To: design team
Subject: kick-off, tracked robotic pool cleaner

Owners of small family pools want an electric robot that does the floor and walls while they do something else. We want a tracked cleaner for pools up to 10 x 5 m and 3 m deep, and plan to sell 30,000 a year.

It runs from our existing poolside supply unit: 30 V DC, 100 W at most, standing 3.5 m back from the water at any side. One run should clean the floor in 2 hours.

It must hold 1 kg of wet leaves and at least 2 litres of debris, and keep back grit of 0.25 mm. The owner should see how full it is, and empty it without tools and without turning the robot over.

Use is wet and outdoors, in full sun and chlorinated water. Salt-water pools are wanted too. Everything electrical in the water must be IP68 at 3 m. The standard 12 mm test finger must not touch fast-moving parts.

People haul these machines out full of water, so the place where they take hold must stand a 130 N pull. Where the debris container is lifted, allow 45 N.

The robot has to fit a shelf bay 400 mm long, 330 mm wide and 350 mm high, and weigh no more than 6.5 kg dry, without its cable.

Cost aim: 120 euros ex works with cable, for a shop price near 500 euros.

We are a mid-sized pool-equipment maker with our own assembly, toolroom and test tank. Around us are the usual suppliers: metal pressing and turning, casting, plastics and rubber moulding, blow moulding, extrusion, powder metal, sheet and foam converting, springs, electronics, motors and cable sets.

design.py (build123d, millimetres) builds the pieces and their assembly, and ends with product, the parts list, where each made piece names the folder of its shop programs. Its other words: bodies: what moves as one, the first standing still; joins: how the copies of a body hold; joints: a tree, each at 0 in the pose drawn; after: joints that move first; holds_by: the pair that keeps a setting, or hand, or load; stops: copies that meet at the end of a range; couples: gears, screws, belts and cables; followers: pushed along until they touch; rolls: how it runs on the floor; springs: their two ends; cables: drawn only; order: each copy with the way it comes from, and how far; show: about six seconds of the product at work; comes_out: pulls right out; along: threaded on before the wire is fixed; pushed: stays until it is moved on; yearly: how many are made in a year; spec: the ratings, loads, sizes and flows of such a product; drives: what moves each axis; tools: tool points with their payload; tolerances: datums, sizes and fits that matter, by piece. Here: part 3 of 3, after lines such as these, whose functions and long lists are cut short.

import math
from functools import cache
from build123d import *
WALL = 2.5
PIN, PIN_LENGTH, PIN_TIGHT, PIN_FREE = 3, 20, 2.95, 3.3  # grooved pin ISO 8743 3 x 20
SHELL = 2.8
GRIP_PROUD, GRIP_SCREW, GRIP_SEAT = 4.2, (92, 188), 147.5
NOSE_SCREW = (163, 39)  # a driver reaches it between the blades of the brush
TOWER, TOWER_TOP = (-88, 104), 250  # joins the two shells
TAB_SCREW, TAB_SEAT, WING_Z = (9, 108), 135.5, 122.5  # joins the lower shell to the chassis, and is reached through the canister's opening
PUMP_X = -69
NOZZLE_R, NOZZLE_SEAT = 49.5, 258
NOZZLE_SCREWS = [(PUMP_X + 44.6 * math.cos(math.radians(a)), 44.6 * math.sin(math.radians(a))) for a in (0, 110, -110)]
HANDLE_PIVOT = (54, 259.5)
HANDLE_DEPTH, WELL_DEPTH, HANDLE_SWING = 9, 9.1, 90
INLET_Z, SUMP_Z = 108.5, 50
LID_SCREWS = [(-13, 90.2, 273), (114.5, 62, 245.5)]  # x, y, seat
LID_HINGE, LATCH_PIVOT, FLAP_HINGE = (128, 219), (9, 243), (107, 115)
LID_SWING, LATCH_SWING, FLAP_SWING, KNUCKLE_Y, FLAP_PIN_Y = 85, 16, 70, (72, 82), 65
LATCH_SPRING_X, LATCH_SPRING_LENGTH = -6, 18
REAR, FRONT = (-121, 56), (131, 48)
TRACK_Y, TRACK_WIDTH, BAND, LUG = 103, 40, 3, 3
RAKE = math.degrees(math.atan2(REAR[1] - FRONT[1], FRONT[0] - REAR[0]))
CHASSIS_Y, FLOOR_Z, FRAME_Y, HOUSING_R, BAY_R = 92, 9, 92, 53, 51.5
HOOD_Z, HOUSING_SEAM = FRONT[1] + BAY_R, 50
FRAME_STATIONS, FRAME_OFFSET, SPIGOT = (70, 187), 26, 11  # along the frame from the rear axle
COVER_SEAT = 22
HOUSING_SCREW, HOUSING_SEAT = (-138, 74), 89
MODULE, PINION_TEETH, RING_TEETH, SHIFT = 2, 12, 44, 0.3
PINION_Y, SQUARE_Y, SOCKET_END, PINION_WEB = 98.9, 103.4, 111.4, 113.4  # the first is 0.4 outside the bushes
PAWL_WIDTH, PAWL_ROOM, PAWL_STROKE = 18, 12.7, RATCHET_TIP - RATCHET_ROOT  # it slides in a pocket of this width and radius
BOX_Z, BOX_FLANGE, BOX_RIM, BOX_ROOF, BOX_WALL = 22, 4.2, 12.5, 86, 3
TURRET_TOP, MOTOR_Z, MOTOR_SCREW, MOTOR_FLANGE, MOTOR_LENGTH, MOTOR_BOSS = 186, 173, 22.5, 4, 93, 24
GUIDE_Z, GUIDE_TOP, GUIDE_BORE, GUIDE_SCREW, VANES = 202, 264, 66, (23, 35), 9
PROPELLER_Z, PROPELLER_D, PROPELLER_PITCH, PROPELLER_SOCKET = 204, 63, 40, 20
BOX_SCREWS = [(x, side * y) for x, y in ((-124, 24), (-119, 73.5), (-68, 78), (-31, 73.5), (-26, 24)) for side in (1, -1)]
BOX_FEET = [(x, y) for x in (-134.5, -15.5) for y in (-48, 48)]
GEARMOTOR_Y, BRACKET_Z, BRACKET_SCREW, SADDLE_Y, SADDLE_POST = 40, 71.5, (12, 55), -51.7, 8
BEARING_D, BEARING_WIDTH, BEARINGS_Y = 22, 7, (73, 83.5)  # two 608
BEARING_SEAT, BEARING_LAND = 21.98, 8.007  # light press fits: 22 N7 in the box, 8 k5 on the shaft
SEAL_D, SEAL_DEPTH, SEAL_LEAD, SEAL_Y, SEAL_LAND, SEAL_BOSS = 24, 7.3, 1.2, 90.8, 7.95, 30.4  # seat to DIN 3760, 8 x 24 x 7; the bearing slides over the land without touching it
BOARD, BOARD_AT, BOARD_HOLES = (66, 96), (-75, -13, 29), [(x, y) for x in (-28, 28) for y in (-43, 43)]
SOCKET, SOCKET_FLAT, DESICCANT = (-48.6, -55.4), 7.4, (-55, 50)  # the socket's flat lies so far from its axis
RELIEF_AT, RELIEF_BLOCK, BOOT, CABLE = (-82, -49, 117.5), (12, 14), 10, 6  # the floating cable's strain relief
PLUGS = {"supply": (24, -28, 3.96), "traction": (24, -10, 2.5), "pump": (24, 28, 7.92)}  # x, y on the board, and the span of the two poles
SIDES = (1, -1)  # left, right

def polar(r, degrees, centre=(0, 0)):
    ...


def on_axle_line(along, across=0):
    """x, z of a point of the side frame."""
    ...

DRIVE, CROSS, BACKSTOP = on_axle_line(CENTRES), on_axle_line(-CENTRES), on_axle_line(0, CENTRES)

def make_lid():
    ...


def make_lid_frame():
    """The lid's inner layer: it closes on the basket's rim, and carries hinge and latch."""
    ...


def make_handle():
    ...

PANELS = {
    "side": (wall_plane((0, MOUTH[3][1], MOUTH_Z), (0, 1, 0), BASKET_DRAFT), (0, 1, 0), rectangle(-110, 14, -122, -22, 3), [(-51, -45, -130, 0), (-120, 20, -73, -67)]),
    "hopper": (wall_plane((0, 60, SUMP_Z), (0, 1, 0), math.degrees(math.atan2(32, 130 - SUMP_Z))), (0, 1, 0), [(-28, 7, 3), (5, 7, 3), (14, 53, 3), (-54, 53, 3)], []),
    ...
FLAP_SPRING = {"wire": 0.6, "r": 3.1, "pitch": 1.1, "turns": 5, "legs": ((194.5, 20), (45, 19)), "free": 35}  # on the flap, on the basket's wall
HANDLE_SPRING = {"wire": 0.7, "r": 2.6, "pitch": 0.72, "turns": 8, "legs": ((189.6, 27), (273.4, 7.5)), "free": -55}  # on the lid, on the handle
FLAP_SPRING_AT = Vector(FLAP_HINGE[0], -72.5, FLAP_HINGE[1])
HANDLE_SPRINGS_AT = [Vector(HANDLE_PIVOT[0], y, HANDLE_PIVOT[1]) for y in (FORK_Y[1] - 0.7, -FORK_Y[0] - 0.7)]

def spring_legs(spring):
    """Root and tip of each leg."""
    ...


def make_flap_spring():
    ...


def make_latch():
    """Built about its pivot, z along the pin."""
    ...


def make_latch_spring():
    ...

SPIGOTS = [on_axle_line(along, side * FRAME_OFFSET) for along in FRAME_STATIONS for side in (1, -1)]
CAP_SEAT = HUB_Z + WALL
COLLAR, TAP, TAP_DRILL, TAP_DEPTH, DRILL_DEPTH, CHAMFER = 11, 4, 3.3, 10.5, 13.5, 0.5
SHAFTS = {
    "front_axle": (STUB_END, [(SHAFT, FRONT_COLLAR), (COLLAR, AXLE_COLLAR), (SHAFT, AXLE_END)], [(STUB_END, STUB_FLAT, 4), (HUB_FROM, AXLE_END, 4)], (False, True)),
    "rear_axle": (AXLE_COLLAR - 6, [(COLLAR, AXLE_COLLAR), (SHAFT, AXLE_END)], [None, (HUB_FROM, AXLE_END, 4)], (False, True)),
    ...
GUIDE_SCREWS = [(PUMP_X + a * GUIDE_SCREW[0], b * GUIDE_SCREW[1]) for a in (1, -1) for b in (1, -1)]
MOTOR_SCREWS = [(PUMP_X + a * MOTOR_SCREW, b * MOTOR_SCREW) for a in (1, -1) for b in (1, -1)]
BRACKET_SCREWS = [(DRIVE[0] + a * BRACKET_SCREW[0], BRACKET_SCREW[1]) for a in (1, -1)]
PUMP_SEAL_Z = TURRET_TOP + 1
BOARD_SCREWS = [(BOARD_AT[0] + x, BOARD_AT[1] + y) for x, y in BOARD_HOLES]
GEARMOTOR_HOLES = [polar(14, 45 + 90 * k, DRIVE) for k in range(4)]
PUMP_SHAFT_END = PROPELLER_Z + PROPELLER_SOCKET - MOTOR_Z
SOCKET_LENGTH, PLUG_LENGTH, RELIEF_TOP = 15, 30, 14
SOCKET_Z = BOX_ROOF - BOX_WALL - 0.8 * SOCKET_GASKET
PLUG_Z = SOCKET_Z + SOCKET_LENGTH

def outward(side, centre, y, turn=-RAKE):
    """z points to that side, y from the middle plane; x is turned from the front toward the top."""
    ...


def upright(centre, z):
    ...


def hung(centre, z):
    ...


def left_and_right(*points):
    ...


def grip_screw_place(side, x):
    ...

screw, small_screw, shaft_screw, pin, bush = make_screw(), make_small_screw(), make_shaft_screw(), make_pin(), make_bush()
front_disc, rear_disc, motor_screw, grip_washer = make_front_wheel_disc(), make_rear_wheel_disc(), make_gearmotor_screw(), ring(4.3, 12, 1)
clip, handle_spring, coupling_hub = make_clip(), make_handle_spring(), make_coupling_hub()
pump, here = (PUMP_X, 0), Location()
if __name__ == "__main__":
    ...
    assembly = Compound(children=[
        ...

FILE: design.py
        Location(FLAP_SPRING_AT) * make_flap_spring(),  # Flap spring-1
        here * make_lid(),  # Lid-1
        here * make_lid_frame(),  # Lid frame-1
        here * make_handle(),  # Handle-1
        *[Location(p) * handle_spring for p in HANDLE_SPRINGS_AT],  # Handle spring
        outward(-1, LATCH_PIVOT, 0, 0) * make_latch(),  # Latch-1
        upright((LATCH_SPRING_X, 0), LATCH_PIVOT[1] + 2) * make_latch_spring(),  # Latch spring-1
        *[outward(s, axis, y) * pin for axis, y in ((HANDLE_PIVOT, 93.6), (LID_HINGE, 70), (FLAP_HINGE, FLAP_PIN_Y)) for s in SIDES],  # Pin
        outward(1, LATCH_PIVOT, -PIN_LENGTH / 2) * pin,  # Pin-7
        *[hung(p, BOX_Z - BOX_WALL) * screw for p in BOX_SCREWS],  # Box screw
        *[hung(p, MOTOR_Z - MOTOR_FLANGE) * screw for p in MOTOR_SCREWS],  # Pump motor screw
        *[hung(p, BRACKET_Z - 3.2) * screw for p in BRACKET_SCREWS],  # Bracket screw
        *[upright(p, GUIDE_Z + WALL) * screw for p in GUIDE_SCREWS],  # Guide screw
        *[upright(p, BOX_Z + BOX_FLANGE) * screw for p in BOX_FEET],  # Block screw
        *[outward(s, p, FRAME_Y + SPIGOT + WALL) * screw for s in SIDES for p in SPIGOTS],  # Frame screw
        *[hung(p, p[2]) * screw for p in left_and_right((*TOWER, TOWER_TOP - WALL), (*HOUSING_SCREW, HOUSING_SEAT - WALL), (*NOSE_SCREW, HOOD_Z))],  # Shell screw
        *[upright(p, TAB_SEAT + WALL) * screw for p in left_and_right(TAB_SCREW)],  # Tab screw
        *[grip_screw_place(s, GRIP_SEAT) * grip_washer for s in SIDES],  # Grip washer
        *[grip_screw_place(s, GRIP_SEAT - 1) * screw for s in SIDES],  # Grip screw
        *[hung(p, NOZZLE_SEAT - SHELL) * small_screw for p in NOZZLE_SCREWS],  # Nozzle screw
        *[upright(p, p[2]) * small_screw for p in left_and_right(*LID_SCREWS)],  # Lid screw
        *[outward(s, on_axle_line(x), FRAME_Y + COVER_SEAT + 2.2) * small_screw for s in SIDES for x in FRAME_STATIONS],  # Cover screw
        *[upright(p, BOARD_AT[2] + 1.6) * small_screw for p in BOARD_SCREWS],  # Board screw
        *[outward(1, p, GEARMOTOR_Y + 3) * motor_screw for p in GEARMOTOR_HOLES],  # Gearmotor screw
        *[outward(s, axle, TRACK_Y + CAP_SEAT) * shaft_screw for axle in (REAR, FRONT) for s in SIDES],  # Wheel screw
        *[outward(1, axle, PINION_WEB) * shaft_screw for axle in (DRIVE, CROSS)],  # Pinion screw
        upright(pump, PROPELLER_Z + PROPELLER_SOCKET + WALL) * shaft_screw,  # Propeller screw-1
    ])


# ---------------------------------------------------------------- the product


def made(name, material, finish, **more):
    return {name: {"folder": name.lower().replace(" ", "_"), "material": material, "finish": finish, **more}}


def stainless(size, *names):
    return {name: {"bought": size, "material": "stainless steel 316", "finish": "stainless steel"} for name in names}


def copies(name, *numbers):
    return [f"{name}-{n}" for n in numbers]


def xz(point, y=0):
    return [point[0], y, point[1]]

def hinge(name, moves, point, y=0, on="frame", **more):
    return {"name": name, "type": "hinge", "on": on, "moves": moves, "at": xz(point, y), "axis": [0, 1, 0], **more}


def ratchet(name, point):
    """A ratchet pinion's hinge, and the slide of its pawl."""
    return [hinge(name, name, point, -SOCKET_END),
            {"name": f"{name} pawl", "type": "slide", "on": name, "moves": f"{name} pawl", "at": xz(point, -PINION_Y - 2), "axis": xz(polar(1, -RAKE)), "range": [0, PAWL_STROKE]}]


def put(names, way=None, travel=30, **more):
    return {"put": [names] if isinstance(names, str) else names, **({"from": way, "travel": travel} if way else {}), **more}


def tapped(d, pitch, start, end, male=False):
    return {"male": male, "d": d, "pitch": pitch, "from": start, "to": end}


def shaft_threads(name):
    start, steps, _, ends = SHAFTS[name]
    return [tapped(TAP, 0.7, [0, 0, z], [0, 0, z + way * TAP_DEPTH]) for z, way, has in zip((start, steps[-1][1]), (1, -1), ends) if has]


def wound(copy, spring, at, *bodies):
    return {"copy": copy, **{end: [body, list(at + tip)] for end, body, (_, tip) in zip(("from", "to"), bodies, spring_legs(spring))}}


def plug(name, pole):
    """Where a lead leaves its keyed plug on the board."""
    return [BOARD_AT[0] + PLUGS[name][0], BOARD_AT[1] + PLUGS[name][1] + pole * PLUGS[name][2] / 2, BOARD_AT[2] + 2]


def lead(finish, *points, d=1.8):
    return {"d": d, "finish": finish, "through": [["frame", list(p), list(way)] for p, way in points]}


UP, DOWN, LEFT, RIGHT, FORE, AFT = [0, 0, 1], [0, 0, -1], [0, 1, 0], [0, -1, 0], [1, 0, 0], [-1, 0, 0]
WHITE, GREY, DARK, BLACK = "#eeeef2 plastic", "#a2a4ac plastic", "#44454b plastic", "#222326 plastic"
GEARMOTOR = "planetary gear motor 36 mm, 24 V, 110 rpm, 1.5 N m"
PUMP_MOTOR = "brushed DC motor 52 mm, 24 V, 50 W, 2800 rpm, 0.17 N m, with hard-chromed seal land, thermal cut-out 120 C and suppression capacitors"
SUPPLY_SOCKET = "panel socket M16, rear mounting, 3 poles, keyed, IP68, 50 V 8 A, with gasket, potted leads and nut"
# The robot always turns the same way, so its cable has a swivel, which floats 1.2 m behind the strain relief
FLOATING_CABLE = "floating cable 16.5 m, 3 x 1 mm2, foamed to 10 mm, with sealed swivel (3 slip rings, 5 A, IP68, 0.03 N m) and a tail of 6 mm with moulded plug M16, IP68, and strain relief"
RATIO = PINION_TEETH / RING_TEETH
LIFT = 230
MESHES = copies("Side mesh", 1, 2) + copies("Hopper mesh", 1, 2) + copies("Rear mesh", 1, 2) + ["Ramp mesh-1", "Front mesh-1"]
BUSHES = {1: copies("Bush", 1, 3, 5, 7, 9), 2: copies("Bush", 2, 4, 6, 8, 10)}
WAYS = {1: (LEFT, RIGHT), 2: (RIGHT, LEFT)}  # outward and inward on each side


def wheel_body(end, n):
    return [f"{end} wheel-{n}", f"{end} wheel disc-{n}", f"{end} axle-{n}", f"Wheel screw-{n + 2 if end == 'Front' else n}"]


def frame_group(n):
    out, back = WAYS[n]
    return {"group": f"side frame {n}", "steps": [put(f"Side frame-{n}"), put(BUSHES[n][:2], back), put(BUSHES[n][2:], out),
                                                  put([f"Rear axle-{n}", f"Front axle-{n}", *(["Backstop pin-1"] if n == 2 else [])], back, 60)]}


def track_steps(n, cover):
    out = WAYS[n][0]
    return [put([f"Rear wheel-{n}", f"Front wheel-{n}"], out, 50), put(f"Track-{n}", out, 60), put([f"Rear wheel disc-{n}", f"Front wheel disc-{n}"], out),
            put(copies("Wheel screw", n, n + 2), out), put(cover, out, 50), put(copies("Cover screw", 2 * n - 1, 2 * n), out, 50)]


product = {
    "name": "Tracked robotic pool cleaner",
    "yearly": 30000,
    "pieces": {
        **made("Upper shell", "ASA", WHITE), **made("Lower shell", "ASA", WHITE), **made("Outlet nozzle", "ASA", WHITE), **made("Front grip", "ASA", GREY),
        **made("Badge", "PET", "#1c4596 plastic"), **made("Left float", "foam", "grey foam"), **made("Right float", "foam", "grey foam"),
        **made("Chassis", "PP", BLACK), **made("Rear housing", "PP", BLACK), **made("Drain flap", "rubber EPDM", "black rubber"), **made("Side frame", "PP-GF30", BLACK),
        **made("Left side cover", "ASA", "#82858d plastic"), **made("Right side cover", "ASA", "#82858d plastic"), **made("Track", "TPU", "black rubber"),
        **made("Rear wheel", "acetal (POM)", BLACK), **made("Front wheel", "acetal (POM)", BLACK), **made("Rear wheel disc", "PP", BLACK), **made("Front wheel disc", "PP", BLACK),
        **{k: v for name in SHAFTS for k, v in made(name.replace("_", " ").capitalize(), "stainless steel 316", "stainless steel", threads=shaft_threads(name)).items()},
        **made("Bush", "acetal (POM)", WHITE), **made("Drive pinion", "acetal (POM)", WHITE), **made("Ratchet pinion", "acetal (POM)", WHITE), **made("Coupling disc", "acetal (POM)", WHITE),
        **{k: v for name in ("Ratchet wheel", "Pawl", "Coupling hub") for k, v in made(name, "sintered stainless steel", "stainless steel").items()},
        **made("Brush", "TPE", "#8b8e98 rubber"), **made("Brush tube", "PVC", DARK), **made("Brush drive cap", "PVC", BLACK), **made("Brush idle cap", "PVC", BLACK),
        **made("Motor box", "PBT-GF30", BLACK), **made("Box cover", "PBT-GF30", BLACK), **made("Box gasket", "rubber EPDM", "black rubber"), **made("Control board", "FR4", "green"),
        **made("Gearmotor bracket", "PBT-GF30", BLACK), **made("Propeller", "PP-GF30", DARK), **made("Flow guide", "PP-GF30", DARK),
        **made("Basket", "PP", DARK), **{k: v for name in PANELS for k, v in made(f"{name.capitalize()} mesh", "PP", "#76787e plastic").items()},
        **made("Inlet flap", "PP", "#3c3d43 plastic"), **made("Lid", "PC", "clear"), **made("Lid frame", "PC", "clear"), **made("Handle", "ASA", GREY), **made("Latch", "PP", "clear"),
        **made("Flap spring", "stainless spring steel 301", "stainless steel", flexible=True), **made("Handle spring", "stainless spring steel 301", "stainless steel", flexible=True),
        **made("Latch spring", "stainless steel 304", "stainless steel"),
        "Gearmotor": {"bought": GEARMOTOR, "material": "zinc steel", "finish": "steel", "grams": 215},
        "Gearbox": {"bought": GEARMOTOR, "material": "steel and zinc", "finish": "steel", "grams": 181.7, "threads": [tapped(3, 0.5, [*polar(14, a), 0], [*polar(14, a), -7]) for a in (45, 135, 225, 315)]},
        "Gearmotor shaft": {"bought": GEARMOTOR, "material": "steel C45", "finish": "steel", "grams": 11},
        "Pump motor": {"bought": PUMP_MOTOR, "material": "zinc steel", "finish": "steel", "grams": 560},
        "Pump rotor": {"bought": PUMP_MOTOR, "material": "stainless steel 316", "finish": "stainless steel", "grams": 290, "threads": [tapped(TAP, 0.7, [0, 0, PUMP_SHAFT_END], [0, 0, PUMP_SHAFT_END - TAP_DEPTH])]},
        "Shaft seal": {"bought": "rotary shaft seal 8 x 24 x 7, double lip, nbr, stainless spring", "material": "rubber NBR", "finish": "black rubber", "grams": 5},
        "Bearing inner ring": {"bought": "BEARING 608"}, "Bearing outer ring": {"bought": "BEARING 608"},
        "Supply socket": {"bought": SUPPLY_SOCKET, "material": "PA6", "finish": BLACK, "grams": 8, "threads": [tapped(16, 1, [0, 0, 0], [0, 0, SOCKET_LENGTH], True)]},
        "Socket nut": {"bought": SUPPLY_SOCKET, "material": "PA6", "finish": BLACK, "grams": 1, "threads": [tapped(16, 1, [0, 0, 0], [0, 0, -3])]},
        "Socket gasket": {"bought": SUPPLY_SOCKET, "material": "rubber EPDM", "finish": "black rubber", "grams": 0.2},
        "Cable plug": {"bought": FLOATING_CABLE, "material": "PA6", "finish": BLACK, "grams": 12, "threads": [tapped(16, 1, [0, 0, -8], [0, 0, 0])]},
        "Strain relief": {"bought": FLOATING_CABLE, "material": "PVC", "finish": BLACK, "grams": 8},
        "Desiccant bag": {"bought": "silica gel sachet 3 g, self-adhesive", "material": "paper", "finish": "#c9a877 paint", "grams": 3},
        **stainless("TAPPING 3.5x13", "Box screw", "Pump motor screw", "Bracket screw", "Guide screw", "Block screw", "Frame screw", "Shell screw", "Tab screw", "Grip screw"),
        **stainless("TAPPING 2.9x9.5", "Nozzle screw", "Lid screw", "Cover screw", "Board screw"),
        **stainless("ISO7045 M4x10 with locking patch", "Wheel screw", "Pinion screw", "Propeller screw"), **stainless("ISO7045 M3x8 with locking patch", "Gearmotor screw"),
        **stainless("large washer ISO7093 M4, 12 x 1", "Grip washer"), **stainless("DIN6799 4", "Clip"),
        **stainless("centre-grooved pin ISO 8743, 3 x 20", "Pin"),
    },
    "bodies": {
        "frame": ["Chassis-1"],
        "drive": ["Gearmotor shaft-1", *copies("Coupling hub", 1, 2), "Coupling disc-1", "Output shaft-1", *copies("Bearing inner ring", 1, 2), "Drive pinion-1", "Pinion screw-1"],
        "cross shaft": ["Cross shaft-1", "Drive pinion-2", "Pinion screw-2", "Ratchet wheel-1", "Clip-1"],
        "freewheel": ["Ratchet pinion-1"], "freewheel pawl": ["Pawl-1"], "backstop": ["Ratchet pinion-2"], "backstop pawl": ["Pawl-2"],
        "left rear wheel": wheel_body("Rear", 1), "right rear wheel": wheel_body("Rear", 2), "right front wheel": wheel_body("Front", 2),
        "left front wheel and brush": [*wheel_body("Front", 1), "Brush-1", "Brush tube-1", "Brush drive cap-1", "Brush idle cap-1"],
        "propeller": ["Pump rotor-1", "Propeller-1", "Propeller screw-1"],
        "canister": ["Basket-1", *MESHES, "Flap spring-1", *copies("Pin", 3, 4)],
        "flap": ["Inlet flap-1", *copies("Pin", 5, 6)],
        "lid": ["Lid-1", "Lid frame-1", "Latch spring-1", *copies("Handle spring", 1, 2), *copies("Lid screw", 1, 2, 3, 4)],
        "handle": ["Handle-1", *copies("Pin", 1, 2)],
        "latch": ["Latch-1", "Pin-7"],
    },
    "joins": [
        *[[m, "Basket-1", "overmould"] for m in MESHES],
        *[[f"Pin-{n}", f"{piece}-1", "press"] for n, piece in enumerate(("Handle", "Handle", "Basket", "Basket", "Inlet flap", "Inlet flap", "Latch"), 1)],
        *[[c, "Motor box-1", "press"] for c in copies("Shaft seal", 1, 2) + copies("Bearing outer ring", 1, 2)], *[[c, "Output shaft-1", "press"] for c in copies("Bearing inner ring", 1, 2)],
        ["Brush-1", "Brush tube-1", "press"], ["Drain flap-1", "Chassis-1", "press"],  # both are rubber, stretched on by hand
        ["Brush drive cap-1", "Brush tube-1", "glue"], ["Brush idle cap-1", "Brush tube-1", "glue"], ["Badge-1", "Upper shell-1", "glue"], ["Desiccant bag-1", "Box cover-1", "glue"],
    ],
    "joints": [
        hinge("traction", "drive", DRIVE, BEARINGS_Y[0]),
        hinge("left rear wheel", "left rear wheel", REAR, TRACK_Y), hinge("left front wheel and brush", "left front wheel and brush", FRONT, TRACK_Y),
        hinge("cross shaft", "cross shaft", CROSS), *ratchet("freewheel", CROSS), *ratchet("backstop", BACKSTOP),
        hinge("right rear wheel", "right rear wheel", REAR, -TRACK_Y), hinge("right front wheel", "right front wheel", FRONT, -TRACK_Y),
        {"name": "propeller", "type": "hinge", "on": "frame", "moves": "propeller", "at": [PUMP_X, 0, MOTOR_Z], "axis": UP},
        {"name": "canister", "type": "slide", "on": "frame", "moves": "canister", "at": [50, 0, INLET_Z], "axis": UP, "range": [0, LIFT], "comes_out": True, "after": {"handle": HANDLE_SWING}, "holds_by": "hand"},
        hinge("flap", "flap", FLAP_HINGE, on="canister", range=[0, FLAP_SWING]),
        hinge("lid", "lid", LID_HINGE, on="canister", range=[0, LID_SWING], after={"handle": HANDLE_SWING, "canister": LIFT, "latch": LATCH_SWING}, holds_by="hand"),
        hinge("handle", "handle", HANDLE_PIVOT, on="lid", range=[0, HANDLE_SWING]),
        hinge("latch", "latch", LATCH_PIVOT, on="lid", range=[0, LATCH_SWING]),
    ],
    "stops": [
        *[{"joint": f"{name} pawl", "at": at, "between": [f"Pawl-{n}", f"Ratchet pinion-{n}"]} for n, name in enumerate(("freewheel", "backstop"), 1) for at in (0, PAWL_STROKE)],
        {"joint": "canister", "at": 0, "between": ["Basket-1", "Chassis-1"]},
        {"joint": "flap", "at": 0, "between": ["Inlet flap-1", "Basket-1"]}, {"joint": "flap", "at": FLAP_SWING, "between": ["Inlet flap-1", "Basket-1"]},
        {"joint": "lid", "at": 0, "between": ["Lid frame-1", "Basket-1"]}, {"joint": "lid", "at": LID_SWING, "between": ["Lid-1", "Basket-1"]},
        {"joint": "handle", "at": 0, "between": ["Handle-1", "Lid-1"]}, {"joint": "handle", "at": HANDLE_SWING, "between": ["Handle-1", "Lid-1"]},
        {"joint": "latch", "at": 0, "between": ["Latch-1", "Basket-1"]}, {"joint": "latch", "at": LATCH_SWING, "between": ["Latch-1", "Lid frame-1"]},
    ],
    "couples": [
        {"follows": "left rear wheel", "drive": "traction", "ratio": RATIO, "between": ["Rear wheel-1", "Drive pinion-1"]},
        {"follows": "cross shaft", "drive": "left rear wheel", "ratio": 1 / RATIO, "between": ["Drive pinion-2", "Rear wheel-1"]},
        {"follows": "right rear wheel", "drive": "freewheel", "ratio": RATIO, "between": ["Rear wheel-2", "Ratchet pinion-1"]},
        {"follows": "backstop", "drive": "right rear wheel", "ratio": 1 / RATIO, "between": ["Ratchet pinion-2", "Rear wheel-2"]},
        {"follows": "left front wheel and brush", "drive": "left rear wheel", "between": ["Front wheel-1", "Rear wheel-1"], "belt": "Track-1"},
        {"follows": "right front wheel", "drive": "right rear wheel", "between": ["Front wheel-2", "Rear wheel-2"], "belt": "Track-2"},
    ],
    # Forward, Ratchet wheel-1 takes the freewheel along by its pawl. In reverse it only shuttles that pawl, and Pawl-2 holds the right track.
    "followers": [{"joint": joint, "between": [f"Pawl-{n}", f"Ratchet wheel-{n}"], "pushed": True} for joint, n in (("freewheel", 1), ("freewheel pawl", 1), ("backstop pawl", 2))],
    "rolls": {"along": FORE, "wheels": [["left rear wheel", "Rear wheel-1"]], "driven_by": "left rear wheel"},  # on its track
    "springs": [
        {"copy": "Latch spring-1", "from": ["latch", [LATCH_SPRING_X, 0, LATCH_PIVOT[1] + 2]], "to": ["lid", [LATCH_SPRING_X, 0, LATCH_PIVOT[1] + 2 + LATCH_SPRING_LENGTH]]},
        wound("Flap spring-1", FLAP_SPRING, FLAP_SPRING_AT, "flap", "canister"),
        *[wound(f"Handle spring-{n}", HANDLE_SPRING, at, "lid", "handle") for n, at in enumerate(HANDLE_SPRINGS_AT, 1)],
    ],
    "drives": [
        {"joint": "traction", "by": ["Gearmotor-1", "Gearmotor shaft-1"], "rated": 1.5, "peak": 2.2, "speed": 660},
        {"joint": "propeller", "by": ["Pump motor-1", "Pump rotor-1"], "rated": 0.17, "peak": 0.34, "speed": 16800},
    ],
    "tools": [{"on": "Basket-1", "at": [28, 0, SUMP_Z], "payload_kg": 1}],  # a basket full of wet leaves
    # Rail 30 V DC, 3.4 A at most: control box (left out; its button and timer cut the rail) - floating cable - its swivel - its tail, drawn from the strain relief on - supply socket - plug J1, fuse 5 A.
    # Rails 5 V and 3.3 V, 20 mA: regulators U1 and U5 on the board, for the controller U2 and the accelerometer U4.
    # Traction gearmotor, 24 V 1 A, limited to 1.5 A: H-bridge U3 at 80% duty - plug J2 - two leads.
    # Pump motor, 24 V 2.6 A, with its own thermal cut-out: transistor Q1 at 80% duty, with freewheel diode - plug J3 - two leads.
    # No brakes or encoders. U4 gives pitch and roll, and so finds slopes and walls; the shunts tell a jam and a dry pump; U2's own thermometer stops both motors in a hot box.
    # U2 turns by time, in reverse, and slows the pump meanwhile.
    # Each lead has slack, so that the cover can be lifted off while it is plugged in; it ends at its header, and its plug is left off
    "cables": [
        lead("blue rubber", ((*RELIEF_AT[:2], RELIEF_AT[2] + RELIEF_TOP), UP), ((-66, -52, 165), FORE), ((*SOCKET, PLUG_Z + PLUG_LENGTH), DOWN), d=CABLE),
        *[lead(colour, ((SOCKET[0] + 2 * pole, SOCKET[1], SOCKET_Z - 7), DOWN), ((-45 + pole, -52, 56), DOWN), ((-45 + pole, -30, 50), LEFT), ((-52, -20 - pole, 50), AFT), ((-58 + 1.2 * pole, -30, 47), RIGHT), (plug("supply", pole), DOWN))
          for pole, colour in ((-1, "red rubber"), (1, "black rubber"))],
        *[lead(colour, ((PUMP_X + 21, 8 * pole, MOTOR_Z - MOTOR_LENGTH - 5), DOWN), ((-48 + 1.2 * pole, 42, 66), LEFT), ((-48 + 1.2 * pole, 54, 55), DOWN), ((-48 + 1.2 * pole, 40, 45), RIGHT), (plug("pump", pole), DOWN))
          for pole, colour in ((-1, "red rubber"), (1, "black rubber"))],
        *[lead(colour, ((DRIVE[0] + 11.8 * pole, GEARMOTOR_Y - 102, DRIVE[1] + 1.6), UP), ((-68, -63.2 + pole, 68 - 3 * pole), FORE), ((-52 - 3 * pole, -34, 66), LEFT), (plug("traction", -pole), DOWN), d=1.4)
          for pole, colour in ((1, "red rubber"), (-1, "white rubber"))],
    ],
    "order": [
        put("Chassis-1"), put("Drain flap-1", AFT),
        {"group": "motor block", "steps": [
            put("Motor box-1"), put("Socket gasket-1", DOWN, 85), put("Supply socket-1", DOWN, 85), put("Socket nut-1", UP),
            put(["Pump motor-1", "Pump rotor-1"], DOWN, 205), put(copies("Pump motor screw", 1, 2, 3, 4), DOWN, 165), put("Shaft seal-2", UP, 45),
            {"group": "gearmotor", "steps": [put(["Gearmotor-1", "Gearbox-1", "Gearmotor shaft-1"]), put("Gearmotor bracket-1", LEFT), put(copies("Gearmotor screw", 1, 2, 3, 4), LEFT),
                                             put("Coupling hub-1", LEFT), put("Coupling disc-1", LEFT)]},
            put("@gearmotor", DOWN, 60), put(copies("Bracket screw", 1, 2), DOWN, 65),
            {"group": "output", "steps": [put("Output shaft-1"), put(["Bearing inner ring-1", "Bearing outer ring-1"], RIGHT), put(["Bearing inner ring-2", "Bearing outer ring-2"], LEFT, 40), put("Coupling hub-2", RIGHT)]},
            put("@output", LEFT, 50), put("Shaft seal-1", LEFT), put("Box gasket-1", DOWN, 10),
            {"group": "cover", "steps": [put("Box cover-1"), put("Control board-1", UP), put(copies("Board screw", 1, 2, 3, 4), UP), put("Desiccant bag-1", UP)]},
            put("@cover", DOWN), put(copies("Box screw", *range(1, 11)), DOWN),
            put("Propeller-1", UP), put("Propeller screw-1", UP), put("Flow guide-1", UP), put(copies("Guide screw", 1, 2, 3, 4), UP, 75)]},
        put("@motor block", UP, 120), put(copies("Block screw", 1, 2, 3, 4), UP, 120),
        put("Rear housing-1", AFT, 120, path=[[0, 0, 30], [-130, 0, 0]]), put(copies("Shell screw", 3, 4), DOWN, 100), put(["Cable plug-1", "Strain relief-1"], UP, 170),
        {"group": "shell", "steps": [
            put("Upper shell-1"), put("Outlet nozzle-1", UP), put(copies("Nozzle screw", 1, 2, 3), DOWN, 170), put("Badge-1", FORE, 50), put("Front grip-1", FORE, 40),
            put(copies("Grip washer", 1, 2), AFT, 20), put(copies("Grip screw", 1, 2), AFT, 30),
            {"group": "belly", "steps": [put("Lower shell-1"), put(["Left float-1", "Right float-1"], UP, 70)]},
            put("@belly", DOWN, 160), put(copies("Shell screw", 1, 2), DOWN, 160)]},
        put("@shell", UP, 180), put(copies("Shell screw", 5, 6), DOWN, 130), put(copies("Tab screw", 1, 2), UP, 150),
        frame_group(1), put("@side frame 1", LEFT, 80), put(copies("Frame screw", 1, 2, 3, 4), LEFT, 55),
        {"group": "brush", "steps": [put("Brush tube-1"), put("Brush drive cap-1", LEFT), put("Brush idle cap-1", RIGHT), put("Brush-1", RIGHT, 190)]},
        put("@brush", RIGHT, 240), frame_group(2), put("@side frame 2", RIGHT, 80), put(copies("Frame screw", 5, 6, 7, 8), RIGHT, 55),
        put("Cross shaft-1", LEFT, 270), put(copies("Drive pinion", 1, 2), LEFT, 50), put(copies("Pinion screw", 1, 2), LEFT, 50),
        *[put(copies(name, 1, 2), RIGHT, 50) for name in ("Ratchet wheel", "Pawl", "Ratchet pinion")], put(copies("Clip", 1, 2), UP, 20),
        *track_steps(1, "Left side cover-1"), *track_steps(2, "Right side cover-1"),
        {"group": "canister", "steps": [
            put(MESHES), put("Basket-1", DOWN, 220),  # the meshes lie on the core, and the basket is moulded on to them
            {"group": "flap", "steps": [put("Inlet flap-1"), put("Flap spring-1", RIGHT)]}, put("@flap", UP, 160), put("Pin-5", LEFT), put("Pin-6", RIGHT),
            {"group": "lid", "steps": [put("Lid-1"), put("Lid frame-1", DOWN, 75), put(copies("Lid screw", 1, 2, 3, 4), UP, 50), put("Handle-1", UP, 50),
                                       put(copies("Handle spring", 1, 2), DOWN, 60), put("Pin-1", LEFT), put("Pin-2", RIGHT), put("Latch spring-1", DOWN, 60)]},
            put("@lid", UP, 60), put("Pin-3", LEFT, 55), put("Pin-4", RIGHT, 55), put("Latch-1", AFT, 110), put("Pin-7", LEFT, 23, path=[[0, 23, 0], [0, 0, -10], [-110, 0, 0]])]},
        put("@canister", UP, 270),
    ],
    "show": [
        {"move": {"traction": 900, "propeller": 2880, "flap": FLAP_SWING - 10}, "seconds": 2, "steady": True},
        {"move": {"traction": 420, "freewheel": 900, "propeller": 4320}, "seconds": 1.3, "steady": True},  # in reverse the right track stands
        {"move": {"flap": 0, "handle": HANDLE_SWING}, "seconds": 0.8},
        {"move": {"canister": LIFT}, "seconds": 1},
        {"move": {"latch": LATCH_SWING}, "seconds": 0.3},
        {"move": {"lid": 60}, "seconds": 0.9},
    ],
    "tolerances": {
        "Output shaft": {"general": "ISO 2768-mK", "datums": [[0, 5, BEARINGS_Y[1]], [0, BEARING_LAND / 2, BEARINGS_Y[1] + 3]],
                         "features": [*({"at": [0, BEARING_LAND / 2, y + 3], "size": "h5", "ra": 0.8} for y in BEARINGS_Y), {"at": [0, SEAL_LAND / 2, SEAL_Y + 4], "size": "h8", "ra": 0.4}]},  # lands of the bearings and of the seal
        "Motor box": {"features": [{"at": xz(DRIVE, BEARINGS_Y[1]), "size": "JS7", "ra": 1.6}, *({"at": at, "size": "H8", "ra": 1.6} for at in (xz(DRIVE, SEAL_Y + 3), [PUMP_X, 0, PUMP_SEAL_Z + 3]))]},
    },
    "spec": {
        "size": [370, 290, 300], "grams": 5500,
        "volts": 30, "watts": 100, "ip": 68, "depth_m": 3, "use": "wet, outdoor",  # only the motor block and its plug are sealed; the rest floods
        "loads": [{"on": "Front grip-1", "newtons": 130, "way": FORE}, {"on": "Handle-1", "newtons": 45, "way": UP}],
    },
}
